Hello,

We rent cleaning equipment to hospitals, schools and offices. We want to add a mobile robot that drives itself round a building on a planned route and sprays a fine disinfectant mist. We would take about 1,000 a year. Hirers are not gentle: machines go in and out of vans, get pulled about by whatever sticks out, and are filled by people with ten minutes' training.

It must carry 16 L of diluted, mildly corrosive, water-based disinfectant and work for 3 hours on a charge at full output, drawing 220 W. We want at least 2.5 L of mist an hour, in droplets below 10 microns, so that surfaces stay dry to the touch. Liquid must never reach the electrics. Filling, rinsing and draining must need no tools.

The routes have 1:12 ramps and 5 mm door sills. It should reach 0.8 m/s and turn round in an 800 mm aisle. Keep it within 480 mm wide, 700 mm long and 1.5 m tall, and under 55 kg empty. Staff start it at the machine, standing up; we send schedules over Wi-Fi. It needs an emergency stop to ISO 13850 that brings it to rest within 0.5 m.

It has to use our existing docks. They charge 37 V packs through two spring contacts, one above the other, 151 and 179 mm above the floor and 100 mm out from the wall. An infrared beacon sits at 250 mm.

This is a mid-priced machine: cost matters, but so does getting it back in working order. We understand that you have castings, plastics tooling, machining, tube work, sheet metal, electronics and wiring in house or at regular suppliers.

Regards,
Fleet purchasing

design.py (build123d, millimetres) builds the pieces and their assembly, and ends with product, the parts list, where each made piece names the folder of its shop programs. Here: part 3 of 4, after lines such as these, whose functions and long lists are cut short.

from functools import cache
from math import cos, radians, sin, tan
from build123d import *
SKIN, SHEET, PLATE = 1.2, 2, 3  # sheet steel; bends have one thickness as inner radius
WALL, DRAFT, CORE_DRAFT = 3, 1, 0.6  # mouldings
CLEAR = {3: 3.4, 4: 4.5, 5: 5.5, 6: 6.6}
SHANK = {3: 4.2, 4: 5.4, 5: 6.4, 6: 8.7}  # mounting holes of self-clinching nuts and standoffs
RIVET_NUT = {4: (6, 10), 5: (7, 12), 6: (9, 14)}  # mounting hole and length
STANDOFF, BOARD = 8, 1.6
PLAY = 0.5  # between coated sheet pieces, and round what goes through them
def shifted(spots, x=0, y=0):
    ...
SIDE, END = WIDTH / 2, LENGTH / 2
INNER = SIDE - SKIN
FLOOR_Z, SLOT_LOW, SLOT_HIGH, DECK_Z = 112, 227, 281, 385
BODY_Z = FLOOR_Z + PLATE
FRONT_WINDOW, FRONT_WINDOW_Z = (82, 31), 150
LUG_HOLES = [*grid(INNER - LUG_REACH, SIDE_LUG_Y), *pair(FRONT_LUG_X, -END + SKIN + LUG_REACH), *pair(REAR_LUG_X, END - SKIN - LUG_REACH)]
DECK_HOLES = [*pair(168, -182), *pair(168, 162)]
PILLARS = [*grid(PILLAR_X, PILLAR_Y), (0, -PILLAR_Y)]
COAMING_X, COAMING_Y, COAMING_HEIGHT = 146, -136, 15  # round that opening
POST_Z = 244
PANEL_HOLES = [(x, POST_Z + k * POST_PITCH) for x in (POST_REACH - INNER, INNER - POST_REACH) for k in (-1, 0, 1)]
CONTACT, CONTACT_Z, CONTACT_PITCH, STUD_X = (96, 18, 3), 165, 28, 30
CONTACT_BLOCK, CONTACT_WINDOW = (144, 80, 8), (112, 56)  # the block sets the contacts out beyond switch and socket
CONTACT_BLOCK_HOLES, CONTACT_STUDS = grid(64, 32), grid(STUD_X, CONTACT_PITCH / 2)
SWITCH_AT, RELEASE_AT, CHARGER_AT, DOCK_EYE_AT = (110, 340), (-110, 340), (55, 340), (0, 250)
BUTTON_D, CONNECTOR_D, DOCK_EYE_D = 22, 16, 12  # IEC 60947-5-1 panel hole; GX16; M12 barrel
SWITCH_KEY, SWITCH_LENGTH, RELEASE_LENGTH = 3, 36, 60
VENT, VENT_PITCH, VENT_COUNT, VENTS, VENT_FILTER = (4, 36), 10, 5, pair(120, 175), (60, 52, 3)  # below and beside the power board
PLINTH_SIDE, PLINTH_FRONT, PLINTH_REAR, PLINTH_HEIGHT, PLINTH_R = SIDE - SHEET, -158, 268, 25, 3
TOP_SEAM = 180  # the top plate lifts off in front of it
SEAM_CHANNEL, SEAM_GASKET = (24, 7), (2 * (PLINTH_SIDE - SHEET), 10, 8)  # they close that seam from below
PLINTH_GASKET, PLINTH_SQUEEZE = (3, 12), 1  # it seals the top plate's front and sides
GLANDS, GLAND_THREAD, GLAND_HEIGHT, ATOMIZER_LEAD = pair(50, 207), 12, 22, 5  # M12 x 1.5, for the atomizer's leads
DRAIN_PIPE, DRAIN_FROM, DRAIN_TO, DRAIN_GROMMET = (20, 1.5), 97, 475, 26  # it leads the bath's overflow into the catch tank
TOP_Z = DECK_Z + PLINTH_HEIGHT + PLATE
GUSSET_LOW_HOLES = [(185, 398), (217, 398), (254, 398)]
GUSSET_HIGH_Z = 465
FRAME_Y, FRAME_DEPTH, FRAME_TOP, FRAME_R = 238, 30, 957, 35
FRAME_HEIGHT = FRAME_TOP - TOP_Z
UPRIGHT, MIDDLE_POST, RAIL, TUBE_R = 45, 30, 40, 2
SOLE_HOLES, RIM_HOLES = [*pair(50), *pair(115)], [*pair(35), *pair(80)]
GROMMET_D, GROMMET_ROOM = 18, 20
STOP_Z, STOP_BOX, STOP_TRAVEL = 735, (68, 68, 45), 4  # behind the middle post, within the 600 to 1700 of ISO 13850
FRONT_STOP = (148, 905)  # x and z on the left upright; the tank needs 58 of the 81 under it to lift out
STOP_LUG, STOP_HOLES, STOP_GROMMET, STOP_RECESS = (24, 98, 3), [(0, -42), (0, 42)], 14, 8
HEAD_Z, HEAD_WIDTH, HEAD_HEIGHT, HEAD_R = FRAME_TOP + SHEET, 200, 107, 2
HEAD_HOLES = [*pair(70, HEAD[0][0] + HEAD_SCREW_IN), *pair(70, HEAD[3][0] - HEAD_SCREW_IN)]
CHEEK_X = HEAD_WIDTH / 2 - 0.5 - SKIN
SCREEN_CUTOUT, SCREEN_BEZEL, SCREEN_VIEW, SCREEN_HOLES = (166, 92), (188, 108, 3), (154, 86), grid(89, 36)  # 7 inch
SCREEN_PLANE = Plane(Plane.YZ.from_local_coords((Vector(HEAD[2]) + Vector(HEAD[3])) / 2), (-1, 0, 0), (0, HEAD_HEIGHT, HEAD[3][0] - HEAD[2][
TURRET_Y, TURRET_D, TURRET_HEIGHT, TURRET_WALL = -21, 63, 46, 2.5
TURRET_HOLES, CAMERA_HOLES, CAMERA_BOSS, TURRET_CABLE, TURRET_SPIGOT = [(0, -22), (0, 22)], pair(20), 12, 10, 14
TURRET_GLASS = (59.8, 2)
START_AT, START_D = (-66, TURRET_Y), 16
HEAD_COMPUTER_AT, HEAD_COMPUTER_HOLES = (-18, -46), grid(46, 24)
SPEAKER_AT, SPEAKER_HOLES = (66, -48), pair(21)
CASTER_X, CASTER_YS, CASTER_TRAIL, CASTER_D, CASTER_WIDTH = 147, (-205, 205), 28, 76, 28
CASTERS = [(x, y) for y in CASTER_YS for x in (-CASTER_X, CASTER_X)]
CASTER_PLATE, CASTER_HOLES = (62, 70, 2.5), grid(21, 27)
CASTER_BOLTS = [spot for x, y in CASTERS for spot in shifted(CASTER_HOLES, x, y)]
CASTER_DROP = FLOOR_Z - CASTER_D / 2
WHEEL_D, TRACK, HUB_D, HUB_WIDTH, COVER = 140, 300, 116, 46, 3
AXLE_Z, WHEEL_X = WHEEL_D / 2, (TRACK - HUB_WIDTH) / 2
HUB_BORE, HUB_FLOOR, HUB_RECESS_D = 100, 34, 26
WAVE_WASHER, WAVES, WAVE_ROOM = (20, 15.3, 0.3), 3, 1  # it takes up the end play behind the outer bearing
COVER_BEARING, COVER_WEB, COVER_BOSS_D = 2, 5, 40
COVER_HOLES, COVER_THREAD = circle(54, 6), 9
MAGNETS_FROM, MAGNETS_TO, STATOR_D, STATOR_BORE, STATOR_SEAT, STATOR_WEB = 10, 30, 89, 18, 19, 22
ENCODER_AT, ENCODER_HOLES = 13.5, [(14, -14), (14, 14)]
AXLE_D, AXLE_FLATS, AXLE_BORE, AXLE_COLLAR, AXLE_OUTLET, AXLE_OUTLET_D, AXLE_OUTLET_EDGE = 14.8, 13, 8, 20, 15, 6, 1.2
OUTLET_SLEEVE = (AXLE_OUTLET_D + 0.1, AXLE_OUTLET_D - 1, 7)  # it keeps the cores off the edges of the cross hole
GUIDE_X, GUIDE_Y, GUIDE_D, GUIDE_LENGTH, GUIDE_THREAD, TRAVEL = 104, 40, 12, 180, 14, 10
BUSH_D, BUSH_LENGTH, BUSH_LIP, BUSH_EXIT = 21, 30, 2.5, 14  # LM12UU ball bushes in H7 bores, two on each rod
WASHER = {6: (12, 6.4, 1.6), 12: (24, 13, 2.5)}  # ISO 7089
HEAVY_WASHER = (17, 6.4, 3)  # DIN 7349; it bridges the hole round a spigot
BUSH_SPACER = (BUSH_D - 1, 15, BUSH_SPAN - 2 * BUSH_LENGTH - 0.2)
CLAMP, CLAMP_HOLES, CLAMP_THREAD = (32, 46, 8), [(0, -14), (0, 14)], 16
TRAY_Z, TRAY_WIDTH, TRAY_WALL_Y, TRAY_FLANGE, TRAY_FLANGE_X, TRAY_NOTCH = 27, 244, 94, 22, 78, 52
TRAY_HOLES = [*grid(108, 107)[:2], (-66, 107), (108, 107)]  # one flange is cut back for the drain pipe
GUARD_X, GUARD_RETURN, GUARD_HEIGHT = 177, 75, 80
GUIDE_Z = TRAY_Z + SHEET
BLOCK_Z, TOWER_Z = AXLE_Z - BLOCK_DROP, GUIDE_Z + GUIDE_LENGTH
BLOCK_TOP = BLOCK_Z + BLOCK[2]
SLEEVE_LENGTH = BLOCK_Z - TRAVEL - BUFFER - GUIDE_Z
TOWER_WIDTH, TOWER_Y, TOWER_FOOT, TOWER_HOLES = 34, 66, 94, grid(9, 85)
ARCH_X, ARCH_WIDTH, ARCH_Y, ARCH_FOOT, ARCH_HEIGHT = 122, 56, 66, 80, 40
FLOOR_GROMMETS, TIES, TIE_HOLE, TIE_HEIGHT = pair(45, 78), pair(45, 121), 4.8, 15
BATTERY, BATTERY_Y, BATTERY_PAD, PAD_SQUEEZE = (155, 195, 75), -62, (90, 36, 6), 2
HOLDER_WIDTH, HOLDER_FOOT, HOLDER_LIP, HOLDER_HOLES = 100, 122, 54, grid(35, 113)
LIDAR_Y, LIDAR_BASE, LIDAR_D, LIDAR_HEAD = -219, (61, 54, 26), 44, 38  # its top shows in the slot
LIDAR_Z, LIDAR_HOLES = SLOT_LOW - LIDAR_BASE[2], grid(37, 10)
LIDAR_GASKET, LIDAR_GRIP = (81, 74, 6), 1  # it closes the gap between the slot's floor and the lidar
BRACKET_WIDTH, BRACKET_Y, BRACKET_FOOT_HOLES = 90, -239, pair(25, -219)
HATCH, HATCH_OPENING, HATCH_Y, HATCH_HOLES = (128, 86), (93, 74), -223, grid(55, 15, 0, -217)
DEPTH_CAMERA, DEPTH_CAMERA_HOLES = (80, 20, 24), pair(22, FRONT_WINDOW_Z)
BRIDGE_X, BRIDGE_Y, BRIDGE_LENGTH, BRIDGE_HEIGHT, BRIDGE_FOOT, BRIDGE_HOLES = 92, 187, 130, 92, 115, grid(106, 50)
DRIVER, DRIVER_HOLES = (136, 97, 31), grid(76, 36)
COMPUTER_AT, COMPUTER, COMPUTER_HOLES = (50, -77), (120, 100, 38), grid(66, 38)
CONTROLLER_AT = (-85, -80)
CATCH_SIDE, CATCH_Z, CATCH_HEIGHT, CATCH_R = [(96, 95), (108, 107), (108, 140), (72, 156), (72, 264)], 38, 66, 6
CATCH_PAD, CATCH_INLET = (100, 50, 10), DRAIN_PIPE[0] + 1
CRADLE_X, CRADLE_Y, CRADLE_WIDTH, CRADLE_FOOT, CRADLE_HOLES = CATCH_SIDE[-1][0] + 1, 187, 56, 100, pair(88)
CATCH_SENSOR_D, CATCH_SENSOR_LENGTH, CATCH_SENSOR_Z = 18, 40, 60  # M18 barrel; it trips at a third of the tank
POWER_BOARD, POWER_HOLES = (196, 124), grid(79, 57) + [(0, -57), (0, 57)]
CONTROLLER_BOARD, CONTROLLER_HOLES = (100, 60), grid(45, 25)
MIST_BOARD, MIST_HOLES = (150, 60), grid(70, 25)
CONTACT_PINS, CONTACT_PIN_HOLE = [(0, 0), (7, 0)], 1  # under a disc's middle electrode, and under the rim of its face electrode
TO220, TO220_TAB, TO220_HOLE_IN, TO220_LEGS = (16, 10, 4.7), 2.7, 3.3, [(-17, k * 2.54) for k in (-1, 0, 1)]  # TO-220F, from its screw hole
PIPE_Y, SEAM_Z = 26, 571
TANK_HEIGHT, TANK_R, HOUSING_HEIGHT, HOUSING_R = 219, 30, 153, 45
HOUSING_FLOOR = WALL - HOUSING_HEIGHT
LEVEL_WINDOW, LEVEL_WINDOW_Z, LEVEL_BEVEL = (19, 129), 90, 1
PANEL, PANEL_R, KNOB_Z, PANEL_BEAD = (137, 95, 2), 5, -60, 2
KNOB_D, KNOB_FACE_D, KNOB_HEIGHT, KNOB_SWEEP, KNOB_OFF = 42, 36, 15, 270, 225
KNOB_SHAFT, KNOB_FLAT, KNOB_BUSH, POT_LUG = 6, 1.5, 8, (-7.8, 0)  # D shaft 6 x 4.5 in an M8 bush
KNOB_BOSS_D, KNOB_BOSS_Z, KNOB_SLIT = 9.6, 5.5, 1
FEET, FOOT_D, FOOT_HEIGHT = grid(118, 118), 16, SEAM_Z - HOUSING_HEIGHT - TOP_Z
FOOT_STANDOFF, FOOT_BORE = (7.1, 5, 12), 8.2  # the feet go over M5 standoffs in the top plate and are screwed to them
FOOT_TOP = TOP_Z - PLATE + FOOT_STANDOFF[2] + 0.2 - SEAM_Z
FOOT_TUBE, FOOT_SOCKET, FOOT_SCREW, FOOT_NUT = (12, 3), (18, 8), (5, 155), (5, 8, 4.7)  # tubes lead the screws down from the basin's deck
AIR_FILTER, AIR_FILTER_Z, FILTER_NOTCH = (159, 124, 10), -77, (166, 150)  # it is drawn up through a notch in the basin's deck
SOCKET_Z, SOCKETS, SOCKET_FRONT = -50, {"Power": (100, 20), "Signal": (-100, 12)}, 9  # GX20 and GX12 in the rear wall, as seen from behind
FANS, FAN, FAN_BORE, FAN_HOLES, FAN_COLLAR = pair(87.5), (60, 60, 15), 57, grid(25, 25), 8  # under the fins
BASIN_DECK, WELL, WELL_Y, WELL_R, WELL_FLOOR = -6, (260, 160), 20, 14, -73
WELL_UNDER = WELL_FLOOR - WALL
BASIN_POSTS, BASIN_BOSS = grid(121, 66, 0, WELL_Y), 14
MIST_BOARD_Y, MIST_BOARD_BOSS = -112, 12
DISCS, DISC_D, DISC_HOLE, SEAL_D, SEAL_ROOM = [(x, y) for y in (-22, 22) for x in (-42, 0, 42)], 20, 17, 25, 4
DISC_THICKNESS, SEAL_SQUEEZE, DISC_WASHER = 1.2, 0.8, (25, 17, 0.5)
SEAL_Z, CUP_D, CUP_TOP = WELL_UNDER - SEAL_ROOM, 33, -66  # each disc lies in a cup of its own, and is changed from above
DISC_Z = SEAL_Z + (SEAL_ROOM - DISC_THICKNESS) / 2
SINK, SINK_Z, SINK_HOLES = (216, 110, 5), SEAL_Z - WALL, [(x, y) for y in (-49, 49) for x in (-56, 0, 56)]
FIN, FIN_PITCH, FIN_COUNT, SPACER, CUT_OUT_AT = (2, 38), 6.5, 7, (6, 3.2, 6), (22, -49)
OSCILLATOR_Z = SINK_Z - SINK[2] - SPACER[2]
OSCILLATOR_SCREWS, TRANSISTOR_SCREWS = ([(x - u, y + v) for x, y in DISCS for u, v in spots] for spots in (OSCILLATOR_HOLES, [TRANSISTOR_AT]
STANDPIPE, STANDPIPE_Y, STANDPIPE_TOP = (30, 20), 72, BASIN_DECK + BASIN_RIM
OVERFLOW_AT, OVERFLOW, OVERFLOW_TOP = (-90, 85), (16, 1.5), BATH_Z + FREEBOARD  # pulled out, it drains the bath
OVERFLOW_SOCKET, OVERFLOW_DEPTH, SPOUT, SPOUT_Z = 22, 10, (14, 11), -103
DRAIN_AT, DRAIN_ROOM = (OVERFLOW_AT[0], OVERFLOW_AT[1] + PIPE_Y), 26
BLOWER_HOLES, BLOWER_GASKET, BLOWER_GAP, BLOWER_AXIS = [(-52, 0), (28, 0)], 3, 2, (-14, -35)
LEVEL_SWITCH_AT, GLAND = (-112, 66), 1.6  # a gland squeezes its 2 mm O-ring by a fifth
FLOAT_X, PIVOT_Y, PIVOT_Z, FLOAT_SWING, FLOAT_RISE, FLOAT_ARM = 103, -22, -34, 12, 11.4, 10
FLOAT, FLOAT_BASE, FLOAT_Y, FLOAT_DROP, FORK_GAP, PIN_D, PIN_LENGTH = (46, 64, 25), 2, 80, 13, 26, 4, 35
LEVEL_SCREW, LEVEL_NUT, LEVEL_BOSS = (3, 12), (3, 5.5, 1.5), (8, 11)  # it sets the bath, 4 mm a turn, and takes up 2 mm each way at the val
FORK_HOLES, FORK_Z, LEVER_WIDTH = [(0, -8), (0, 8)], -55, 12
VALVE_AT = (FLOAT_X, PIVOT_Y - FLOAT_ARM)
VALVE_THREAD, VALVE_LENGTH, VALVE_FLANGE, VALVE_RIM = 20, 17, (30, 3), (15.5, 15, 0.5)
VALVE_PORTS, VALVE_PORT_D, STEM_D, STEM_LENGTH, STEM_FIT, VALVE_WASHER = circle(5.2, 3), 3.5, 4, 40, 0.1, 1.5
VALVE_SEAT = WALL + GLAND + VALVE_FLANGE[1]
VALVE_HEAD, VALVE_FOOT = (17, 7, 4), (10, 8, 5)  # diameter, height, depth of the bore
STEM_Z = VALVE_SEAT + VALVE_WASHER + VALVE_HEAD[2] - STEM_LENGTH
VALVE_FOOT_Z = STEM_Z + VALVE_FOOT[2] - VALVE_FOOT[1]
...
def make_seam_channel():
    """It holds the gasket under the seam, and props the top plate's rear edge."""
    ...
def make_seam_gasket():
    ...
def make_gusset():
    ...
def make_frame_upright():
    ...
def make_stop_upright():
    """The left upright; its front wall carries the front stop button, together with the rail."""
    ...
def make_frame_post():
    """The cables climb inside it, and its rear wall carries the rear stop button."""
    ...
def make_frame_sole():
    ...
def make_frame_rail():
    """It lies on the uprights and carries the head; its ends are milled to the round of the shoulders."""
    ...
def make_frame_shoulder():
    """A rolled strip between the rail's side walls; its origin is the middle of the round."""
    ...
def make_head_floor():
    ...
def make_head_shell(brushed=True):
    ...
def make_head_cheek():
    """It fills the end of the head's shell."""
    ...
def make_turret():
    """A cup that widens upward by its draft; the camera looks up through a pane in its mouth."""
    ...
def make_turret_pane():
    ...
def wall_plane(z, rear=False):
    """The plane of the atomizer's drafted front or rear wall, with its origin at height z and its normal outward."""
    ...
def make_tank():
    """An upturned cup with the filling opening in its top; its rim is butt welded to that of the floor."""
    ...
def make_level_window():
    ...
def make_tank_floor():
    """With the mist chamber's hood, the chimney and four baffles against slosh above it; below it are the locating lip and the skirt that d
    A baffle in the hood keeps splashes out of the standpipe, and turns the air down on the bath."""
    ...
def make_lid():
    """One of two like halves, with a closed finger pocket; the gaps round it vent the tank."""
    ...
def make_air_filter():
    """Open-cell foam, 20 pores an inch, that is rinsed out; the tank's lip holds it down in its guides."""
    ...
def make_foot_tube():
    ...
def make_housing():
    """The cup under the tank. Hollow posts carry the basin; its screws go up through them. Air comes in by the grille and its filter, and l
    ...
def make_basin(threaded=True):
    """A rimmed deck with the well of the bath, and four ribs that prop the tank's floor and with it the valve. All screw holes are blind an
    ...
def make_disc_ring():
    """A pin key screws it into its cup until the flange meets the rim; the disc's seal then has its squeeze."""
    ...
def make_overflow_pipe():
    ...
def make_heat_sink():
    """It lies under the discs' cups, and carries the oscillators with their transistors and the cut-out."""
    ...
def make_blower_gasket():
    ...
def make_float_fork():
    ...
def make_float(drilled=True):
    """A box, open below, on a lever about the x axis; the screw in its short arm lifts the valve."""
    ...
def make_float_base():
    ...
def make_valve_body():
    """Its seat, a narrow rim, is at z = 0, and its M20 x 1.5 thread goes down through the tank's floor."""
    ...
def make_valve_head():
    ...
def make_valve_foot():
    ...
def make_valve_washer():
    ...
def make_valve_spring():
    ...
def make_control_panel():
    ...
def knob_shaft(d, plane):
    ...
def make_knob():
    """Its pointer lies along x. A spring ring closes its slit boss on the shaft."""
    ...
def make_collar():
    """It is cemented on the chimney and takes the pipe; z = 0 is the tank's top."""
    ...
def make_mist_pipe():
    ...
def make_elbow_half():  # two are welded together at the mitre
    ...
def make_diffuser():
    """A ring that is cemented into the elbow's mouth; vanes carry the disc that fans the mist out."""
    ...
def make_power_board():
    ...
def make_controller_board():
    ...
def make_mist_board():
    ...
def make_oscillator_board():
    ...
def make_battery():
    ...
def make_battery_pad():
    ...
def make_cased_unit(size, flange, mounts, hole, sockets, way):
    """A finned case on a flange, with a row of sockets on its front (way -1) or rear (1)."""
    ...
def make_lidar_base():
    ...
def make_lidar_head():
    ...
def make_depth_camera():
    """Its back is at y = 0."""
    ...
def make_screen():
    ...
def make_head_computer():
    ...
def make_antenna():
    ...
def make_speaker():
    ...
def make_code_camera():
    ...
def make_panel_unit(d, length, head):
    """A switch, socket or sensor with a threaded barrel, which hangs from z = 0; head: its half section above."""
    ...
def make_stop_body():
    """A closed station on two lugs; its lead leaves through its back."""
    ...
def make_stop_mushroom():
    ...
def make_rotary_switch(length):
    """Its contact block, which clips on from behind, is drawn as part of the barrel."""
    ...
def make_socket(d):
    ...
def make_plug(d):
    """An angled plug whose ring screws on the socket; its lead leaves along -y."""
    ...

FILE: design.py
def make_gland():
    """Its seal is drawn shut on the lead."""
    with BuildPart() as gland:
        with BuildSketch():
            RegularPolygon(7.5, 6, major_radius=False)
        extrude(amount=3.5)
        r = GLAND_THREAD / 2
        revolve(outline([(0, -8), (r, -8), (r, 5.5), (8.4, 5.5), (8.4, GLAND_HEIGHT - 5), (r, GLAND_HEIGHT), (0, GLAND_HEIGHT)]), Axis.Z)
        Hole(ATOMIZER_LEAD / 2 + 0.1)
    return gland.part


def make_drain_grommet():
    """Rubber, drawn as free: it grips both plate and pipe."""
    r, bore = DRAIN_GROMMET / 2 + 0.15, DRAIN_PIPE[0] / 2 - 0.4
    with BuildPart() as grommet:
        revolve(outline([(bore, 2.5), (r + 3, 2.5), (r + 3, 0), (r, 0), (r, -PLATE), (r + 1.2, -PLATE), (r - 0.5, -PLATE - 3), (bore, -PLATE - 3)]), Axis.Z)
    return grommet.part


def make_to220(legs=True):
    """An insulated power package that lies on z = 0, with its screw hole at the origin."""
    length, width, height = TO220
    with BuildPart() as package:
        extrude(oblong(TO220, 0, [(TO220_HOLE_IN - length / 2, 0)]), TO220_TAB)
        extrude(oblong((length - 2 * TO220_HOLE_IN, width), 0, [(-length / 2, 0)]), height)
        holes([(0, 0)], 3.2)
        if legs:
            extrude(oblong((5, 0.9), 0, shifted(TO220_LEGS, 2), level(TO220_TAB)), 0.5)
            bosses(TO220_LEGS, 0.85, level(TO220_TAB), SPACER[2] + BOARD + 1 - TO220_TAB, 0.1)
    return package.part


def make_fan_frame():
    """It blows toward -z, where four struts carry its motor."""
    with BuildPart() as frame:
        extrude(oblong(FAN, 4), FAN[2])
        holes([(0, 0)], FAN_BORE)
        holes(FAN_HOLES, 4.3)
        with BuildSketch():
            Circle(13)
            with PolarLocations(FAN_BORE / 4 + 0.5, 4):
                Rectangle(FAN_BORE / 2, 3)
        extrude(amount=2)
        Cylinder(8, 10, align=(Align.CENTER, Align.CENTER, Align.MIN))
    return frame.part


def make_fan_rotor():
    with BuildPart() as rotor:
        revolve(outline([(8.1, 3), (13, 3), (13, 14), (0, 14), (0, 10.05), (8.1, 10.05)]), Axis.Z)
        with Locations((0, 0, 8.5)), PolarLocations(19, 7):
            Box(16, 13, 0.9, rotation=(40, 0, 0))
    return rotor.part


def make_potentiometer():
    """Its body lies behind z = 0, inside the wall."""
    with BuildPart() as pot:
        revolve(outline([(0, -10), (9, -10), (9, 0), (KNOB_BUSH / 2, 0), (KNOB_BUSH / 2, 10), (KNOB_SHAFT / 2 + 0.03, 10), (KNOB_SHAFT / 2 + 0.03, 0), (0, 0)]), Axis.Z)
        extrude(oblong((15, 8), 0, [(0, -11)], level(-3)), -5)
        extrude(oblong((1.2, 2.4), 0, [POT_LUG]), 2.4)
    return pot.part


def make_knob_shaft():
    with BuildPart() as shaft:
        Cylinder(KNOB_SHAFT / 2, 11, align=(Align.CENTER, Align.CENTER, Align.MIN))
        extrude(knob_shaft(KNOB_SHAFT, level(11)), 7)
    return shaft.part

def make_knob_ring():
    with BuildPart() as ring:
        add(make_ring(KNOB_BOSS_D + 0.8, KNOB_BOSS_D - 0.2, 4))
        with Locations((KNOB_BOSS_D / 2, 0)):
            Box(2, KNOB_SLIT, KNOB_BOSS_D, mode=Mode.SUBTRACT)
    return ring.part


def make_level_switch():
    """A reed in a stem, with its ring float."""
    with BuildPart() as switch:
        revolve(outline([(0, -13), (4, -13), (4, 0), (8, 0), (8, 4), (3.5, 4), (3.5, 16), (9.5, 16), (9.5, 33), (3.5, 33), (3.5, 36), (6, 36), (6, 38), (0, 38)]), Axis.Z)
    return switch.part


def make_disc_seal():
    """Drawn as free, into the cup's floor and the washer that squeeze it."""
    inner, outer, disc, proud = DISC_HOLE / 2, SEAL_D / 2, DISC_D / 2, SEAL_SQUEEZE / 2
    back, face = DISC_Z - SEAL_Z, DISC_Z - SEAL_Z + DISC_THICKNESS
    with BuildPart() as seal:
        revolve(outline([(inner, -proud), (outer, -proud), (outer, SEAL_ROOM + proud), (inner, SEAL_ROOM + proud), (inner, face), (disc, face), (disc, back), (inner, back)]), Axis.Z)
    return seal.part


def make_contact_pin():
    """It stands on the oscillator board at z = 0; its plunger is drawn pressed in by half of its 3 mm stroke."""
    tip = DISC_Z - OSCILLATOR_Z
    with BuildPart() as pin:
        revolve(outline([(0, -BOARD - 1), (0.4, -BOARD - 1), (0.4, 0), (1, 0), (1, tip - 2), (0.6, tip - 2), (0.6, tip), (0, tip)]), Axis.Z)
    return pin.part


def make_strainer():
    """A cage that is pushed over the valve's flange; the mesh in its windows is left out."""
    bore = VALVE_FLANGE[0] / 2 - 0.05
    with BuildPart() as strainer:
        revolve(outline([(bore, 0), (STRAINER_D / 2, 0), (STRAINER_D / 2, STRAINER_HEIGHT), (0, STRAINER_HEIGHT), (0, STRAINER_HEIGHT - 2), (bore, STRAINER_HEIGHT - 2)]), Axis.Z)
        with Locations((0, 0, STRAINER_HEIGHT / 2)), PolarLocations(bore, 6):
            Box(8, 12, STRAINER_HEIGHT - 8, mode=Mode.SUBTRACT)
    return strainer.part


def make_blower():
    """The scroll hangs from its outlet flange, and draws from the rear."""
    with BuildPart() as blower:
        extrude(oblong((94, 28), 4, [(-12, 0)]), -3)
        with BuildSketch(Plane.XZ):
            with Locations(BLOWER_AXIS):
                Circle(31)
            Polygon((-17, -3), (17, -3), (17, BLOWER_AXIS[1]), (-17, BLOWER_AXIS[1]), align=None)
        extrude(amount=12, both=True)
        with BuildSketch(Plane.XZ):
            with Locations(BLOWER_AXIS):
                Circle(29)
            Polygon((-15, 0), (15, 0), (15, BLOWER_AXIS[1]), (-15, BLOWER_AXIS[1]), align=None)
        extrude(amount=10, both=True, mode=Mode.SUBTRACT)
        holes([BLOWER_AXIS], 40, Plane.XZ.offset(-12), 3)
        with Locations(Plane.XZ.offset(10)), Locations(BLOWER_AXIS):
            Cylinder(8, 12, align=(Align.CENTER, Align.CENTER, Align.MAX))
        holes(BLOWER_HOLES, 4)
    return blower.part


def make_impeller():
    with BuildPart() as impeller:
        revolve(outline([(8.05, -9), (24, -9), (24, -8), (11, -8), (11, 4), (0, 4), (0, 2), (8.05, 2)]), Axis.Z)
        with Locations((0, 0, 0.5)), PolarLocations(20.5, 16):
            Box(6.5, 0.9, 17, rotation=(0, 0, 25))
    return impeller.part


def make_grommet(grip, hole=GROMMET_D):
    """A snap bushing: its flange lies on z = 0, its barb behind the sheet."""
    r = hole / 2
    with BuildPart() as grommet:
        revolve(outline([(r - 1.5, 1.5), (r + 2.5, 1.5), (r + 2.5, 0), (r, 0), (r, -grip), (r + 0.6, -grip), (r - 0.5, -grip - 3), (r - 1.5, -grip - 3)]), Axis.Z)
    return grommet.part


def make_cable_tie():
    """A loop on a stem that snaps into the floor plate."""
    r = TIE_HOLE / 2
    with BuildPart() as tie:
        revolve(outline([(0, -PLATE - 3), (r - 1, -PLATE - 3), (r + 0.5, -PLATE), (r, -PLATE), (r, 0), (5, 0), (5, 1.5), (2, 1.5), (2, TIE_HEIGHT), (0, TIE_HEIGHT)]), Axis.Z)
        with Locations(Plane.XZ), Locations((0, TIE_HEIGHT)):
            Cylinder(4.3, 4.6)
            Hole(3.1)
    return tie.part


# ======== Standard parts; machine screws go in with medium thread locker

SCREWS = {
    "Caster bolt": ("button", 6, 12), "Tray screw": ("button", 6, 12), "Guide screw": ("button", 6, 12), "Guide top screw": ("button", 6, 16),
    "Tower screw": ("button", 5, 10), "Clamp screw": ("cap", 6, 20), "Cover screw": ("button", 4, 10), "Encoder screw": ("button", 3, 12),
    "Battery screw": ("button", 5, 10), "Inner frame screw": ("button", 5, 10), "Driver screw": ("button", 4, 8), "Bracket screw": ("button", 5, 8),
    "Lidar screw": ("button", 3, 8), "Depth camera screw": ("button", 3, 8), "Power board screw": ("button", 3, 6), "Nose screw": ("button", 3, 6),
    "Lug screw": ("button", 5, 10), "Panel screw": ("button", 4, 8), "Contact block screw": ("button", 4, 14), "Deck screw": ("button", 3, 6),
    "Top plate screw": ("countersunk", 4, 10), "Sole screw": ("button", 6, 16), "Gusset screw": ("button", 4, 8), "Gusset top screw": ("button", 4, 12),
    "Head floor screw": ("button", 5, 12), "Head screw": ("button", 4, 6), "Screen screw": ("button", 3, 8), "Turret screw": ("tapping", 2.9, 9.5),
    "Code camera screw": ("tapping", 2.9, 9.5), "Head computer screw": ("button", 3, 6), "Speaker screw": ("button", 3, 6), "Basin screw": ("tapping", 4.2, 13),
    "Sink screw": ("tapping", 3.5, 16), "Oscillator screw": ("button", 3, 12), "Blower screw": ("tapping", 3.5, 13), "Fork screw": ("tapping", 2.9, 9.5),
    "Mist board screw": ("tapping", 2.9, 9.5), "Hatch screw": ("button", 5, 8), "Transistor screw": ("button", 3, 8), "Cut-out screw": ("button", 3, 8),
    "Fan screw": ("tapping", 3.5, 22), "Stop screw": ("button", 4, 12), "Level screw": ("button", *LEVEL_SCREW),
}
CLINCH_NUTS = {
    "Tray nut": 6, "Floor nut": 5, "Driver nut": 4, "Bracket nut": 5, "Lidar nut": 3, "Lug nut": 5, "Post nut": 4, "Ledge nut": 3, "Pillar nut": 4, "Deck nut": 4,
    "Plinth nut": 4, "Head nut": 4, "Screen nut": 3, "Speaker nut": 3, "Hatch nut": 5, "Caster nut": 6,
}
RIVET_NUTS = {"Sole nut": 6, "Upright nut": 4, "Rim nut": 5, "Stop nut": 4}


@cache
def make_screw(kind, d, length):
    r, tip = d / 2, [(0, -length), (0.39 * d, -length), (d / 2, 0.12 * d - length)]
    head = {
        "button": [(r, 0), (0.95 * d - 0.45 * (d == 6), 0), (0.95 * d - 0.45 * (d == 6), 0.08 * d), (0.75 * d, 0.32 * d), (0.39 * d, 0.55 * d)],
        "cap": [(r, 0), (0.75 * d + 0.5, 0), (0.75 * d + 0.5, 0.9 * d), (0.75 * d, d)],
        "countersunk": [(r, -0.62 * d), (1.12 * d, 0)],
        "tapping": [(r, 0), (0.95 * d, 0), (0.95 * d, 0.45 * d), (0.62 * d, 0.83 * d)],
    }[kind]
    if kind == "tapping":
        tip = [(0, -length), (0.1 * d, -length), (r, 0.8 * d - length)]
    with BuildPart() as screw:
        revolve(outline([*tip, *head, (0, head[-1][1])]), Axis.Z)
        with BuildSketch(level(head[-1][1])):
            RegularPolygon(0.31 * d, 6, major_radius=False)
        extrude(amount=-0.35 * d, mode=Mode.SUBTRACT)
    return screw.part


@cache
def make_threaded_rod(d, length):
    with BuildPart() as rod:
        revolve(outline([(0, -length), (0.38 * d, -length), (d / 2, 0.12 * d - length), (d / 2, 0), (0, 0)]), Axis.Z)
    return rod.part


def make_nut(d, flats, height):
    with BuildPart() as nut:
        with BuildSketch():
            RegularPolygon(flats / 2, 6, major_radius=False)
        extrude(amount=height)
        Hole(d / 2)
    return nut.part


@cache
def make_clinch_nut(d):
    body, height = {3: (6.3, 1.5), 4: (7.9, 2), 5: (8.7, 2), 6: (11, 4)}[d]
    with BuildPart() as nut:
        revolve(outline([(d / 2, -0.9), (SHANK[d] / 2, -0.9), (SHANK[d] / 2, 0), (body / 2, 0), (body / 2, height), (d / 2, height)]), Axis.Z)
    return nut.part


def make_rivet_nut(d):
    """Its small head lies flush at z = 0; the bulge behind the wall is left out."""
    return make_ring(RIVET_NUT[d][0], d, RIVET_NUT[d][1])


def make_knurled_nut():
    with BuildPart() as nut:
        revolve(outline([(2.5, 0), (5, 0), (5, 6.5), (10, 6.5), (10, 11.5), (2.5, 11.5)]), Axis.Z)
    return nut.part


def make_pillar():
    with BuildPart() as pillar:
        with BuildSketch():
            RegularPolygon(3.5, 6, major_radius=False)
        extrude(amount=PLINTH_HEIGHT)
        Cylinder(2, 7, align=(Align.CENTER, Align.CENTER, Align.MAX))
        holes([(0, 0)], 4, level(PLINTH_HEIGHT), 10)
    return pillar.part


def make_o_ring(bore):
    with BuildPart() as ring:
        Torus(bore / 2 + 1, 1)
    return ring.part


# ======== Placing

UP, DOWN, LEFT, RIGHT, FRONT, REAR = (0, 0, 1), (0, 0, -1), (-1, 0, 0), (1, 0, 0), (0, -1, 0), (0, 1, 0)


def on(spots, z, where=Location()):
    """Places that stand on height z."""
    return [where * Pos(x, y, z) for x, y in spots]


def under(spots, z, where=Location()):
    """Places that hang under height z."""
    return [where * Pos(x, y, z) * Rot(180, 0, 0) for x, y in spots]


def behind(places, grip):
    """The places of the nuts for screws that go through grip."""
    return [place * Pos(0, 0, -grip) * Rot(180, 0, 0) for place in places]


def cable(d, corners, finish="black rubber", start=()):
    """Straight runs joined by bends of over three diameters; start names the bodies that carry its first points."""
    points = [Vector(corner) for corner in corners]
    ways = [(b - a).normalized() for a, b in zip(points, points[1:])]
    through = [(points[0], ways[0])]
    for corner, a, b in zip(points[1:], ways, ways[1:]):
        back = 3.3 * d * tan(radians(a.get_angle(b)) / 2)
        through += [(corner - a * back, a), (corner + b * back, b)] if back > 0.1 else [(corner, a)]
    through.append((points[-1], ways[-1]))
    bodies = [*start, *["base"] * len(through)]
    return {"d": d, "finish": finish, "through": [[body, list(point), list(way)] for body, (point, way) in zip(bodies, through)]}


def over(a, b, z):
    """Corners from a upright to height z, across, and upright to b."""
    return [a, (a[0], a[1], z), (b[0], b[1], z), b]


def point(place, x=0, y=0, z=0):
    return tuple((place * Pos(x, y, z)).position)


if __name__ == "__main__":
    sides = [Rot(0, 0, 0), Rot(0, 0, 180)]  # the robot's left (+x) and right
    wheels = [side * Pos(WHEEL_X, 0, AXLE_Z) * Rot(0, 90, 0) for side in sides]
    blocks = [side * Pos(GUIDE_X, 0, 0) for side in sides]
    guides = [block * Pos(0, y, 0) for block in blocks for y in (-GUIDE_Y, GUIDE_Y)]
    casters = on(CASTERS, FLOOR_Z)
    caster_axles = [caster * Pos(0, CASTER_TRAIL, -CASTER_DROP) * Rot(0, 90, 0) for caster in casters]
    battery = Pos(0, BATTERY_Y, BODY_Z + SKIN)
    bridge = Pos(0, BRIDGE_Y, BODY_Z)
    power = bridge * Pos(0, 0, BRIDGE_HEIGHT - SHEET + STANDOFF)
    computer, controller = on([COMPUTER_AT, CONTROLLER_AT], SLOT_HIGH + STANDOFF)
    lidar = Pos(0, LIDAR_Y, LIDAR_Z)
    rear = Plane((0, END, 0), LEFT, REAR).location
    contacts = rear * Pos(0, CONTACT_Z, CONTACT_BLOCK[2])
    station = Plane((0, FRAME_Y + FRAME_DEPTH / 2, STOP_Z), LEFT, REAR).location
    stations = [station, Plane((FRONT_STOP[0], FRAME_Y - FRAME_DEPTH / 2, FRONT_STOP[1]), RIGHT, FRONT).location]
    frame, head = Pos(0, FRAME_Y, TOP_Z), Pos(0, FRAME_Y, HEAD_Z)
    screen, turret = head * SCREEN_PLANE.location, head * Pos(0, TURRET_Y, HEAD_HEIGHT)
    head_computer = head * Pos(*HEAD_COMPUTER_AT, STANDOFF - SHEET)
    atomizer = Pos(0, PIPE_Y, SEAM_Z)
    panel = atomizer * wall_plane(KNOB_Z).location
    knob = panel * Pos(0, 0, PANEL[2] + PLAY) * Rot(0, 0, KNOB_OFF)
    mist = atomizer * Pos(0, MIST_BOARD_Y, BASIN_DECK - WALL - MIST_BOARD_BOSS) * Rot(0, 180, 0)
    sockets = {name: atomizer * wall_plane(SOCKET_Z, rear=True).location * Pos(x, 0) for name, (x, _) in SOCKETS.items()}
    fans = on(FANS, HOUSING_FLOOR + FAN_COLLAR, atomizer)
    cut_out = atomizer * Pos(*CUT_OUT_AT, SINK_Z - SINK[2]) * Rot(0, 180, 0)
    blower = atomizer * Pos(0, STANDPIPE_Y, WELL_UNDER - BLOWER_GAP)
    impeller = blower * Pos(BLOWER_AXIS[0], 0, BLOWER_AXIS[1]) * Rot(-90, 0, 0)
    pivot, valve = atomizer * Pos(FLOAT_X, PIVOT_Y, PIVOT_Z), atomizer * Pos(*VALVE_AT, 0)
    level_switch = atomizer * Pos(*LEVEL_SWITCH_AT, WELL_FLOOR + GLAND)
    elbow = Pos(0, PIPE_Y, PIPE_TO + ELBOW_NECK)
    nozzle = elbow * Rot(ELBOW_ANGLE, 0, 0) * Pos(0, 0, ELBOW_NECK + SOCKET_DEPTH)
    cradle, catch_sensor = Pos(0, CRADLE_Y, FLOOR_Z), Plane((0, TRAY_WALL_Y, CATCH_SENSOR_Z), LEFT, REAR).location
    flanks = [Plane((x, 0, 0), (0, way, 0), (way, 0, 0)).location for x, way in ((SIDE, 1), (-SIDE, -1))]

    at = {
        "Caster bolt": under(CASTER_BOLTS, FLOOR_Z - CASTER_PLATE[2]),
        "Tray screw": under(TRAY_HOLES, FLOOR_Z - SHEET),
        "Guide washer": [place for guide in guides for place in under([(0, 0)], TRAY_Z, guide)],
        "Guide top washer": [guide * Pos(0, 0, TOWER_Z + PLATE) for guide in guides],
        "Tower screw": [place for block in blocks for place in on(TOWER_HOLES, BODY_Z + PLATE, block)],
        "Clamp screw": [place for block in blocks for place in under(CLAMP_HOLES, AXLE_Z - AXLE_FLATS / 2 - CLAMP[2], block)],
        "Cover screw": [place for wheel in wheels for place in under(COVER_HOLES, 0, wheel)],
        "Encoder screw": [place for wheel in wheels for place in under(ENCODER_HOLES, ENCODER_AT, wheel)],
        "Battery screw": on(HOLDER_HOLES, PLATE, battery),
        "Inner frame screw": on(BRIDGE_HOLES, SHEET, bridge),
        "Driver screw": on(DRIVER_HOLES, 2, bridge),
        "Bracket screw": under(BRACKET_FOOT_HOLES, FLOOR_Z - SHEET),
        "Hatch screw": under(HATCH_HOLES, FLOOR_Z - SHEET),
        "Lidar screw": on(LIDAR_HOLES, 3, lidar),
        "Depth camera screw": on(DEPTH_CAMERA_HOLES, 0, Plane((0, BRACKET_Y + SHEET, 0), LEFT, REAR).location),
        "Power standoff": on(POWER_HOLES, -STANDOFF, power),
        "Power board screw": on(POWER_HOLES, BOARD, power),
        "Nose standoff": on(COMPUTER_HOLES, -STANDOFF, computer) + on(CONTROLLER_HOLES, -STANDOFF, controller),
        "Nose screw": on(COMPUTER_HOLES, 2, computer) + on(CONTROLLER_HOLES, BOARD, controller),
        "Shell lug": [Pos(x / abs(x) * INNER, y, BODY_Z) * sides[x < 0] for x, y in LUG_HOLES[:4]]
        + [Pos(x, y / abs(y) * (END - SKIN), BODY_Z) * Rot(0, 0, 90) * sides[y < 0] for x, y in LUG_HOLES[4:]],
        "Lug screw": under(LUG_HOLES, FLOOR_Z),
        "Panel screw": on(PANEL_HOLES, 0, rear),
        "Contact block screw": on(CONTACT_BLOCK_HOLES, 0, contacts),
        "Contact stud": under(CONTACT_STUDS, CONTACT[2], contacts),
        "Contact nut": under(CONTACT_STUDS, -CONTACT_BLOCK[2], contacts),
        "Switch nut": under([SWITCH_AT, RELEASE_AT], -SKIN, rear),
        "Stop screw": [place for where in stations for place in on(STOP_HOLES, STOP_LUG[2], where)],
        "Charging socket nut": under([CHARGER_AT], -SKIN, rear),
        "Dock receiver nut": under([DOCK_EYE_AT], -SKIN, rear),
        "Deck screw": on(DECK_HOLES, DECK_Z),
        "Pillar": on(PILLARS, DECK_Z),
        "Top plate screw": on(PILLARS, TOP_Z),
        "Sole screw": under(SOLE_HOLES, -PLATE, frame),
        "Gusset screw": [place for flank, way in zip(flanks, (1, -1)) for place in on([(way * y, z) for y, z in GUSSET_LOW_HOLES], 0, flank)],
        "Gusset top screw": [flank * Pos(way * FRAME_Y, GUSSET_HIGH_Z) for flank, way in zip(flanks, (1, -1))],
        "Head floor screw": on(RIM_HOLES, 0, head),
        "Head screw": under(HEAD_HOLES, -SHEET, head),
        "Screen screw": on(SCREEN_HOLES, SCREEN_BEZEL[2], screen),
        "Turret screw": under(TURRET_HOLES, -SKIN, turret),
        "Code camera screw": on(CAMERA_HOLES, CAMERA_BOSS + BOARD, turret),
        "Start button nut": under([START_AT], HEAD_HEIGHT - SKIN, head),
        "Head standoff": on(HEAD_COMPUTER_HOLES, -STANDOFF, head_computer),
        "Head computer screw": on(HEAD_COMPUTER_HOLES, BOARD, head_computer),
        "Speaker screw": on(shifted(SPEAKER_HOLES, *SPEAKER_AT), 1.5, head),
        "Floor grommet": on(FLOOR_GROMMETS, BODY_Z),
        "Cable tie": on(TIES, BODY_Z),
        "Lead gland": on(GLANDS, TOP_Z),
        "Gland nut": under(GLANDS, TOP_Z - PLATE),
        "Foot standoff": on(shifted(FEET, 0, PIPE_Y), TOP_Z - PLATE),
        "Foot tube": on(FEET, FOOT_TOP, atomizer),
        "Foot screw": on(FEET, BASIN_DECK + FOOT_NUT[2], atomizer),
        "Foot nut": on(FEET, BASIN_DECK, atomizer),
        "Coaming": [Pos(0, 0, DECK_Z + COAMING_HEIGHT / 2) * Rot(0, turn, 0) for turn in (0, 180)],
        "Cradle stud": under(CRADLE_HOLES, PLATE, cradle),
        "Cradle nut": under(CRADLE_HOLES, -SKIN, cradle),
        "Vent filter": under(VENTS, -SKIN, rear),
        "Fan screw": [place for fan in fans for place in on(FAN_HOLES, FAN[2], fan)],
        "Basin screw": under(BASIN_POSTS, WELL_UNDER - BASIN_BOSS - WALL, atomizer),
        "Disc seal": on(DISCS, SEAL_Z, atomizer),
        "Piezo disc": on(DISCS, DISC_Z, atomizer),
        "Disc washer": on(DISCS, SEAL_Z + SEAL_ROOM, atomizer),
        "Disc ring": on(DISCS, CUP_TOP, atomizer),
        "Sink screw": under(SINK_HOLES, SINK_Z - SINK[2], atomizer),
        "Transistor": [place * Rot(0, 180, 0) for place in on(TRANSISTOR_SCREWS, SINK_Z - SINK[2], atomizer)],
        "Transistor screw": under(TRANSISTOR_SCREWS, SINK_Z - SINK[2] - TO220_TAB, atomizer),
        "Cut-out screw": [cut_out * Pos(0, 0, TO220_TAB)],
        "Oscillator board": [place * Rot(0, 180, 0) for place in on(DISCS, OSCILLATOR_Z, atomizer)],
        "Oscillator spacer": under(OSCILLATOR_SCREWS, OSCILLATOR_Z + SPACER[2], atomizer),
        "Oscillator screw": under(OSCILLATOR_SCREWS, OSCILLATOR_Z - BOARD, atomizer),
        "Blower screw": under(BLOWER_HOLES, -3, blower),
        "Fork screw": on(FORK_HOLES, FORK_Z - PIVOT_Z + SKIN, pivot),
        "Level screw": [valve * Pos(0, 0, VALVE_FOOT_Z - 0.55 * LEVEL_SCREW[0])],
        "Mist board screw": on(MIST_HOLES, BOARD, mist),
    }
    at |= {
        "Guide screw": [washer * Pos(0, 0, WASHER[6][2]) for washer in at["Guide washer"]],
        "Guide top screw": [washer * Pos(0, 0, HEAVY_WASHER[2]) for washer in at["Guide top washer"]],
        "Contact pin": [place for board in at["Oscillator board"] for place in under(CONTACT_PINS, 0, board)],
        "Stop nut": behind(at["Stop screw"], STOP_LUG[2]),
        "Caster nut": behind(at["Caster bolt"], PLATE + CASTER_PLATE[2]),
        "Contact block nut": behind(at["Contact block screw"], SKIN + CONTACT_BLOCK[2]),
        "Tray nut": behind(at["Tray screw"], SHEET + PLATE),
        "Floor nut": behind(at["Tower screw"], 2 * PLATE) + behind(at["Battery screw"], SKIN + 2 * PLATE) + behind(at["Inner frame screw"], SHEET + PLATE),
        "Driver nut": behind(at["Driver screw"], 2 + PLATE),
        "Bracket nut": behind(at["Bracket screw"], 2 * SHEET),
        "Hatch nut": behind(at["Hatch screw"], SHEET + PLATE),
        "Lidar nut": behind(at["Lidar screw"], 3 + SHEET),
        "Lug nut": behind(at["Lug screw"], PLATE + SHEET),
        "Post nut": behind(at["Panel screw"], SKIN + SHEET),
        "Ledge nut": behind(at["Deck screw"], SKIN + SHEET),
        "Pillar nut": behind(at["Pillar"][:-1], SKIN + SHEET),
        "Deck nut": behind(at["Pillar"][-1:], SKIN),
        "Sole nut": behind(at["Sole screw"], PLATE),
        "Plinth nut": behind(at["Gusset screw"], 2 * SHEET),
        "Upright nut": behind(at["Gusset top screw"], SHEET),
        "Rim nut": behind(at["Head floor screw"], SHEET),
        "Head nut": behind(at["Head screw"], SHEET + SKIN),
        "Screen nut": behind(at["Screen screw"], SCREEN_BEZEL[2] + SKIN),
        "Speaker nut": behind(at["Speaker screw"], 1.5 + SHEET),
    }

    def each(piece, places):
        return [place * piece for place in places]

    def screws(name):
        return each(make_screw(*SCREWS[name]), at[name])

    def clinch_nuts(name):
        return each(make_clinch_nut(CLINCH_NUTS[name]), at[name])

    def rivet_nuts(name):
        return each(make_rivet_nut(RIVET_NUTS[name]), at[name])

    standoff, nut_m4, nut_m16 = make_ring(SHANK[3], 3, STANDOFF), make_nut(4, 7, 3.2), make_nut(16, 19, 3)
    bearings = [wheel * Pos(0, 0, z) for wheel in wheels for z in (COVER_BEARING, HUB_FLOOR)]

    assembly = Compound(children=[
        Pos(0, 0, FLOOR_Z) * make_floor_plate(),  # Floor plate-1
        Pos(0, 0, TRAY_Z) * make_drive_tray(),  # Drive tray-1
        *each(make_wheel_arch(), [side * Pos(ARCH_X, 0, BODY_Z) for side in sides]),  # Wheel arch
        *each(make_arch_cheek(), [side * Plane((ARCH_X, 0, BODY_Z), REAR, RIGHT).location for side in sides]),  # Arch cheek
        *each(make_wheel_guard(), [side * Pos(GUARD_X, 0, TRAY_Z) for side in sides]),  # Wheel guard
        *each(make_spring_tower(), [block * Pos(0, 0, BODY_Z) for block in blocks]),  # Spring tower
        *each(make_guide_rod(), [guide * Pos(0, 0, GUIDE_Z) for guide in guides]),  # Guide rod
        *each(make_stop_sleeve(), [guide * Pos(0, 0, GUIDE_Z) for guide in guides]),  # Stop sleeve
        *each(make_buffer(), [guide * Pos(0, 0, z) for z in (GUIDE_Z + SLEEVE_LENGTH, BLOCK_TOP + TRAVEL) for guide in guides]),  # Buffer
        *each(make_spring_guide(), [guide * Pos(0, 0, TOWER_Z) * Rot(180, 0, 0) for guide in guides]),  # Spring guide
        *each(make_wheel_spring(), [guide * Pos(0, 0, BLOCK_TOP) for guide in guides]),  # Wheel spring
        *each(make_wheel_block(), [block * Pos(0, 0, BLOCK_Z) for block in blocks]),  # Wheel block
        *each(make_ring(BUSH_D - 0.01, GUIDE_D + 0.05, BUSH_LENGTH), [guide * Pos(0, 0, BLOCK_Z + BUSH_LIP + z) for guide in guides for z in (0, BUSH_LENGTH + BUSH_SPACER[2])]),  # Guide bush
        *each(make_bush_spacer(), [guide * Pos(0, 0, BLOCK_Z + BUSH_LIP + BUSH_LENGTH) for guide in guides]),  # Bush spacer
        *each(make_ring(*WASHER[12]), [guide * Pos(0, 0, BLOCK_TOP - WASHER[12][2]) for guide in guides]),  # Spring seat
        *each(make_ring(*WASHER[6]), at["Guide washer"]),  # Guide washer
        *each(make_ring(*HEAVY_WASHER), at["Guide top washer"]),  # Guide top washer
        *each(make_axle_clamp(), [block * Pos(0, 0, AXLE_Z - AXLE_FLATS / 2 - CLAMP[2]) for block in blocks]),  # Axle clamp
        *each(make_axle(), wheels),  # Axle
        *each(make_ring(*OUTLET_SLEEVE), [wheel * Pos(0, 0, AXLE_OUTLET) * Rot(0, turn, 0) * Pos(0, 0, AXLE_BORE / 2 - 0.5) for wheel in wheels for turn in (-90, 90)]),  # Outlet sleeve
        *each(make_stator(), wheels),  # Stator
        *each(make_magnet_ring(), [wheel * Pos(0, 0, MAGNETS_FROM) for wheel in wheels]),  # Magnet ring
        *each(make_encoder_head(), [wheel * Pos(0, 0, ENCODER_AT) for wheel in wheels]),  # Encoder head
        *each(make_ring(50, COVER_BOSS_D, 6), [wheel * Pos(0, 0, COVER_WEB) for wheel in wheels]),  # Encoder ring
        *each(make_bearing_ring(inner=True), bearings),  # Bearing inner ring
        *each(make_bearing_ring(inner=False), bearings),  # Bearing outer ring
        *each(make_wave_washer(), [wheel * Pos(0, 0, HUB_FLOOR - WAVE_ROOM / 2) for wheel in wheels]),  # Wave washer
        *each(make_hub(), wheels),  # Hub
        *each(make_hub_cover(), wheels),  # Hub cover
        *each(make_tyre(), [wheel * Pos(0, 0, HUB_WIDTH / 2) for wheel in wheels]),  # Tyre
        *each(make_v_ring(), wheels),  # Axle seal
        *each(make_caster_plate(), casters),  # Caster plate
        *each(make_caster_fork(), casters),  # Caster fork
        *each(make_caster_axle(), caster_axles),  # Caster axle
        *each(make_caster_hub(), caster_axles),  # Caster hub
        *each(make_caster_tread(), caster_axles),  # Caster tread
        battery * Pos(0, 0, -SKIN) * make_battery_tray(),  # Battery tray-1
        battery * make_battery(),  # Battery-1
        *each(make_battery_pad(), [battery * side * Pos(0, (BATTERY[1] - HOLDER_LIP) / 2 - 3, BATTERY[2] - PAD_SQUEEZE / 2) for side in sides]),  # Battery pad
        *each(make_battery_clamp(), [battery * side for side in sides]),  # Battery clamp
        bridge * make_cased_unit(DRIVER, 168, DRIVER_HOLES, CLEAR[4], range(-45, 46, 30), -1),  # Motor driver-1
        bridge * make_inner_frame(),  # Inner frame-1
        power * make_power_board(),  # Power board-1
        Pos(0, 0, FLOOR_Z - SHEET) * make_sensor_hatch(),  # Sensor hatch-1
        Pos(0, BRACKET_Y, FLOOR_Z) * make_lidar_bracket(),  # Lidar bracket-1
        lidar * make_lidar_base(),  # Lidar base-1
        lidar * Pos(0, 0, LIDAR_BASE[2]) * make_lidar_head(),  # Lidar head-1
        Pos(0, BRACKET_Y, FRONT_WINDOW_Z) * make_depth_camera(),  # Depth camera-1
        Pos(0, 0, BODY_Z) * make_shell(),  # Shell-1
        Pos(0, 0, SLOT_LOW - SKIN) * make_slot_floor(),  # Slot floor-1
        Pos(0, LIDAR_Y, SLOT_LOW - SKIN - LIDAR_GASKET[2]) * make_lidar_gasket(),  # Lidar gasket-1
        Pos(0, 0, SLOT_HIGH) * make_slot_roof(),  # Slot roof-1
        *each(make_shell_lug(), at["Shell lug"]),  # Shell lug

        *each(make_deck_ledge(), [side * Pos(INNER, 0, DECK_Z - SKIN) for side in sides]),  # Deck ledge
        *each(make_rear_post(), [Pos(x, END - SKIN, POST_Z) * Rot(0, turn, 0) for x, turn in ((-INNER, 180), (INNER, 0))]),  # Rear post
        Pos(0, SKIN - END, FRONT_WINDOW_Z) * Rot(-90, 0, 0) * make_front_window(),  # Front window-1
        computer * make_cased_unit(COMPUTER, 142, COMPUTER_HOLES, CLEAR[3], range(-45, 46, 18), 1),  # Navigation computer-1
        controller * make_controller_board(),  # Controller board-1
        rear * Pos(0, BODY_Z, -SKIN) * make_rear_panel(),  # Rear panel-1
        contacts * Pos(0, 0, -CONTACT_BLOCK[2]) * make_contact_block(),  # Contact block-1
        *each(make_charging_contact(), [contacts * Pos(0, k * CONTACT_PITCH / 2) for k in (-1, 1)]),  # Charging contact
        *each(make_stop_body(), stations),  # Stop switch
        *each(make_stop_mushroom(), [where * Pos(0, 0, STOP_BOX[2] + 8) for where in stations]),  # Stop mushroom
        *each(make_grommet(SKIN, STOP_GROMMET), stations),  # Stop grommet
        rear * Pos(*SWITCH_AT) * make_rotary_switch(SWITCH_LENGTH),  # Main switch-1
        rear * Pos(*RELEASE_AT) * make_rotary_switch(RELEASE_LENGTH),  # Release switch-1
        *each(make_vent_filter(), at["Vent filter"]),  # Vent filter
        rear * Pos(*CHARGER_AT) * make_panel_unit(CONNECTOR_D, 14, [(9.5, 0), (9.5, 2), (8, 2), (8, 7)]),  # Charging socket-1
        rear * Pos(*DOCK_EYE_AT) * make_panel_unit(DOCK_EYE_D, 20, [(8, 0), (8, 1.5), (5, 3)]),  # Dock receiver-1
        Pos(0, 0, DECK_Z) * make_deck(),  # Deck-1
        Pos(0, 0, DECK_Z) * make_plinth_front(),  # Plinth front-1
        Pos(0, 0, DECK_Z) * make_plinth_rear(),  # Plinth rear-1
        *each(make_coaming(), at["Coaming"]),  # Coaming
        Pos(0, 0, TOP_Z - PLATE + PLINTH_SQUEEZE - PLINTH_GASKET[1]) * make_plinth_gasket(),  # Plinth gasket-1
        Pos(0, 0, TOP_Z - PLATE) * make_top_plate(),  # Top plate-1
        Pos(0, 0, TOP_Z - PLATE) * make_frame_seat(),  # Frame seat-1
        Pos(0, TOP_SEAM, TOP_Z - PLATE - SEAM_CHANNEL[1]) * make_seam_channel(),  # Seam channel-1
        Pos(0, TOP_SEAM, TOP_Z - PLATE - (SEAM_CHANNEL[1] - SKIN + SEAM_GASKET[2]) / 2) * make_seam_gasket(),  # Seam gasket-1
        Pos(*DRAIN_AT, TOP_Z) * make_drain_grommet(),  # Drain grommet-1
        Pos(*DRAIN_AT, DRAIN_FROM) * make_drain_pipe(),  # Drain pipe-1
        Pos(0, 0, CATCH_Z) * make_catch_tank(),  # Catch tank-1
        cradle * make_catch_cradle(),  # Catch cradle-1
        cradle * Pos(0, 0, PAD_SQUEEZE / 2 - CATCH_PAD[2]) * make_catch_pad(),  # Catch pad-1
        *each(make_ring(5, 0, 12), at["Cradle stud"]),  # Cradle stud
        *each(make_knurled_nut(), at["Cradle nut"]),  # Cradle nut
        catch_sensor * make_panel_unit(CATCH_SENSOR_D, CATCH_SENSOR_LENGTH, [(11, 0), (11, 0.8)]),  # Catch sensor-1
        catch_sensor * Pos(0, 0, -SHEET) * Rot(180, 0, 0) * make_nut(CATCH_SENSOR_D, 24, 4),  # Catch sensor nut-1
        *each(make_gusset(), [Plane((x, FRAME_Y, DECK_Z), REAR, RIGHT).location for x in (PLINTH_SIDE, -SIDE)]),  # Gusset
        frame * sides[0] * Pos(PLINTH_SIDE - UPRIGHT / 2, 0, 0) * make_stop_upright(),  # Stop upright-1
        frame * sides[1] * Pos(PLINTH_SIDE - UPRIGHT / 2, 0, 0) * make_frame_upright(),  # Frame upright-1
        frame * Pos(0, 0, RAIL) * make_frame_post(),  # Frame post-1
        frame * Pos(0, 0, FRAME_HEIGHT - RAIL / 2) * make_frame_rail(),  # Frame rail-1
        *each(make_frame_shoulder(), [frame * side * Pos(PLINTH_SIDE - FRAME_R, 0, FRAME_HEIGHT - FRAME_R) for side in sides]),  # Frame shoulder
        frame * Pos(0, 0, RAIL / 2) * make_frame_sole(),  # Frame sole-1
        frame * Pos(0, 0, -PLATE) * Rot(180, 0, 0) * make_grommet(PLATE),  # Sole grommet-1
        head * make_grommet(SHEET),  # Head grommet-1
        head * Pos(0, 0, -SHEET) * make_head_floor(),  # Head floor-1
        head * make_head_shell(),  # Head shell-1
        *each(make_head_cheek(), [head * Plane((x, 0, 0), REAR, RIGHT).location for x in (CHEEK_X, -CHEEK_X - SKIN)]),  # Head cheek
        screen * make_screen(),  # Screen-1
        head_computer * make_head_computer(),  # Head computer-1
        head * Pos(*SPEAKER_AT) * make_speaker(),  # Speaker-1
        head * Pos(*START_AT, HEAD_HEIGHT) * make_panel_unit(START_D, 24, [(10, 0), (10, 3), (8, 4), (8, 6), (11, 6), (11, 10), (7, 13)]),  # Start button-1
        turret * make_turret(),  # Turret-1
        turret * make_antenna(),  # Antenna-1
        turret * Pos(0, 0, CAMERA_BOSS) * make_code_camera(),  # Code camera-1
        turret * Pos(0, 0, TURRET_HEIGHT - TURRET_GLASS[1]) * make_turret_pane(),  # Turret pane-1
        atomizer * make_housing(),  # Housing-1
        atomizer * wall_plane(AIR_FILTER_Z, rear=True).location * Pos(0, 0, -WALL - AIR_FILTER[2]) * make_air_filter(),  # Air filter-1
        *each(make_foot_tube(), at["Foot tube"]),  # Foot tube
        panel * make_control_panel(),  # Control panel-1
        panel * Pos(0, 0, -WALL) * make_potentiometer(),  # Potentiometer-1
        panel * Pos(0, 0, -WALL) * Rot(0, 0, KNOB_OFF) * make_knob_shaft(),  # Knob shaft-1
        panel * Pos(0, 0, PANEL[2]) * make_nut(KNOB_BUSH, 11, 2),  # Potentiometer nut-1
        knob * make_knob(),  # Knob-1
        knob * Pos(0, 0, KNOB_BOSS_Z + 0.5) * make_knob_ring(),  # Knob ring-1
        mist * make_mist_board(),  # Mist board-1
        sockets["Power"] * make_socket(SOCKETS["Power"][1]),  # Power socket-1
        sockets["Power"] * make_plug(SOCKETS["Power"][1]),  # Power plug-1
        sockets["Power"] * Pos(0, 0, -WALL) * Rot(180, 0, 0) * make_nut(SOCKETS["Power"][1], 23, 3),  # Power socket nut-1
        sockets["Signal"] * make_socket(SOCKETS["Signal"][1]),  # Signal socket-1
        sockets["Signal"] * make_plug(SOCKETS["Signal"][1]),  # Signal plug-1
        sockets["Signal"] * Pos(0, 0, -WALL) * Rot(180, 0, 0) * make_nut(SOCKETS["Signal"][1], 15, 3),  # Signal socket nut-1
        *each(make_fan_frame(), fans),  # Fan
        *each(make_fan_rotor(), fans),  # Fan rotor
        atomizer * make_basin(),  # Basin-1
        *each(make_disc_seal(), at["Disc seal"]),  # Disc seal
        *each(make_ring(DISC_D, 0, DISC_THICKNESS), at["Piezo disc"]),  # Piezo disc
        *each(make_ring(*DISC_WASHER), at["Disc washer"]),  # Disc washer
        *each(make_disc_ring(), at["Disc ring"]),  # Disc ring
        *each(make_contact_pin(), at["Contact pin"]),  # Contact pin
        atomizer * Pos(0, 0, SINK_Z) * make_heat_sink(),  # Heat sink-1
        *each(make_to220(), at["Transistor"]),  # Transistor
        cut_out * make_to220(legs=False),  # Cut-out-1
        atomizer * Pos(*OVERFLOW_AT, WELL_FLOOR - OVERFLOW_DEPTH) * make_ring(OVERFLOW_SOCKET + 0.2, OVERFLOW[0] - 0.6, OVERFLOW_DEPTH),  # Overflow seal-1
        atomizer * Pos(*OVERFLOW_AT, WELL_FLOOR - OVERFLOW_DEPTH) * make_overflow_pipe(),  # Overflow pipe-1
        *each(make_ring(*SPACER), at["Oscillator spacer"]),  # Oscillator spacer
        *each(make_oscillator_board(), at["Oscillator board"]),  # Oscillator board
        blower * Pos(0, 0, (BLOWER_GAP - BLOWER_GASKET) / 2) * make_blower_gasket(),  # Blower gasket-1
        blower * make_blower(),  # Blower-1
        impeller * make_impeller(),  # Impeller-1
        level_switch * make_level_switch(),  # Level switch-1
        level_switch * Pos(0, 0, -GLAND / 2) * make_o_ring(8),  # Level switch seal-1
        level_switch * Pos(0, 0, -GLAND - WALL) * Rot(180, 0, 0) * make_nut(8, 13, 4),  # Level switch nut-1
        pivot * Pos(0, 0, FORK_Z - PIVOT_Z) * make_float_fork(),  # Float fork-1
        pivot * make_float(),  # Float-1
        pivot * Pos(0, FLOAT_Y, -FLOAT_DROP - FLOAT_BASE) * make_float_base(),  # Float base-1
        pivot * Pos(0, -FLOAT_ARM, LEVEL_BOSS[1] - FLOAT_DROP) * make_nut(*LEVEL_NUT),  # Level nut-1
        *screws("Level screw"),  # Level screw
        pivot * Pos(-PIN_LENGTH / 2, 0, 0) * Rot(0, 90, 0) * make_ring(PIN_D, 0, PIN_LENGTH),  # Float pin-1
        *each(make_ring(11.5, PIN_D - 0.06, 1.3), [pivot * side * Pos(FORK_GAP / 2 + SKIN + PLAY, 0, 0) * Rot(0, 90, 0) for side in sides]),  # Pin retainer
        atomizer * make_tank(),  # Tank-1
        atomizer * make_tank_floor(),  # Tank floor-1
        atomizer * wall_plane(LEVEL_WINDOW_Z).location * make_level_window(),  # Level window-1
        valve * Pos(0, 0, VALVE_SEAT) * make_valve_body(),  # Valve body-1
        valve * Pos(0, 0, WALL + GLAND) * make_strainer(),  # Strainer-1
        valve * Pos(0, 0, WALL + GLAND / 2) * make_o_ring(VALVE_THREAD),  # Valve seal-1
        valve * Rot(180, 0, 0) * make_nut(VALVE_THREAD, 26, 6),  # Valve nut-1
        valve * Pos(0, 0, VALVE_SEAT) * make_valve_washer(),  # Valve washer-1
        valve * Pos(0, 0, VALVE_SEAT + VALVE_WASHER) * make_valve_head(),  # Valve head-1
        valve * Pos(0, 0, STEM_Z) * make_ring(STEM_D, 0, STEM_LENGTH),  # Valve stem-1
        valve * Pos(0, 0, VALVE_FOOT_Z + VALVE_FOOT[1]) * make_valve_spring(),  # Valve spring-1
        valve * Pos(0, 0, VALVE_FOOT_Z + VALVE_FOOT[1]) * Rot(180, 0, 0) * make_valve_foot(),  # Valve foot-1
        *each(make_lid(), [atomizer * Pos(0, 0, TANK_HEIGHT - WALL) * side for side in sides]),  # Lid
        atomizer * Pos(0, 0, TANK_HEIGHT) * make_collar(),  # Collar-1
        Pos(0, PIPE_Y, PIPE_FROM) * make_mist_pipe(),  # Mist pipe-1
        *each(make_ring(PIPE_D + 2 * TAPE, PIPE_D + 0.04, TAPE_WIDTH), [Pos(0, PIPE_Y, z) for z in (SEAM_Z + TANK_HEIGHT + COLLAR_HEIGHT - COLLAR_BAND + 1, PIPE_TO - 1 - TAPE_WIDTH)]),  # Sealing tape
        *each(make_elbow_half(), [elbow, elbow * Rot(ELBOW_ANGLE, 0, 0) * Rot(0, 180, 0)]),  # Elbow half
        nozzle * make_diffuser(),  # Diffuser-1
        *each(make_grommet(PLATE), at["Floor grommet"]),  # Floor grommet
        *each(make_gland(), at["Lead gland"]),  # Lead gland
        *each(make_nut(GLAND_THREAD, 15, 4), at["Gland nut"]),  # Gland nut
        *each(make_ring(*FOOT_STANDOFF), at["Foot standoff"]),  # Foot standoff
        *each(make_threaded_rod(*FOOT_SCREW), at["Foot screw"]),  # Foot screw
        *each(make_nut(*FOOT_NUT), at["Foot nut"]),  # Foot nut
        *each(make_cable_tie(), at["Cable tie"]),  # Cable tie
        *each(make_pillar(), at["Pillar"]),  # Pillar
        *each(make_ring(4, 0, 20), at["Contact stud"]),  # Contact stud
        *each(nut_m4, at["Contact nut"]),  # Contact nut
        *each(nut_m4, at["Contact block nut"]),  # Contact block nut
        *each(make_nut(BUTTON_D, 27, 5), at["Switch nut"]),  # Switch nut
        *each(nut_m16, at["Charging socket nut"]),  # Charging socket nut
        *each(nut_m16, at["Start button nut"]),  # Start button nut
        *each(make_nut(DOCK_EYE_D, 17, 4), at["Dock receiver nut"]),  # Dock receiver nut
        *each(standoff, at["Power standoff"]),  # Power standoff
        *each(standoff, at["Nose standoff"]),  # Nose standoff
        *each(standoff, at["Head standoff"]),  # Head standoff
        *screws("Caster bolt"),  # Caster bolt
        *screws("Tray screw"),  # Tray screw
        *screws("Guide screw"),  # Guide screw
        *screws("Guide top screw"),  # Guide top screw
        *screws("Tower screw"),  # Tower screw
        *screws("Clamp screw"),  # Clamp screw
        *screws("Cover screw"),  # Cover screw
        *screws("Encoder screw"),  # Encoder screw
        *screws("Battery screw"),  # Battery screw
        *screws("Inner frame screw"),  # Inner frame screw
        *screws("Driver screw"),  # Driver screw
        *screws("Bracket screw"),  # Bracket screw
        *screws("Hatch screw"),  # Hatch screw
        *screws("Lidar screw"),  # Lidar screw
        *screws("Depth camera screw"),  # Depth camera screw
        *screws("Power board screw"),  # Power board screw
        *screws("Nose screw"),  # Nose screw
        *screws("Lug screw"),  # Lug screw
        *screws("Panel screw"),  # Panel screw
        *screws("Contact block screw"),  # Contact block screw
        *screws("Deck screw"),  # Deck screw
        *screws("Top plate screw"),  # Top plate screw
        *screws("Sole screw"),  # Sole screw
        *screws("Gusset screw"),  # Gusset screw
        *screws("Gusset top screw"),  # Gusset top screw
        *screws("Head floor screw"),  # Head floor screw
        *screws("Head screw"),  # Head screw
        *screws("Screen screw"),  # Screen screw
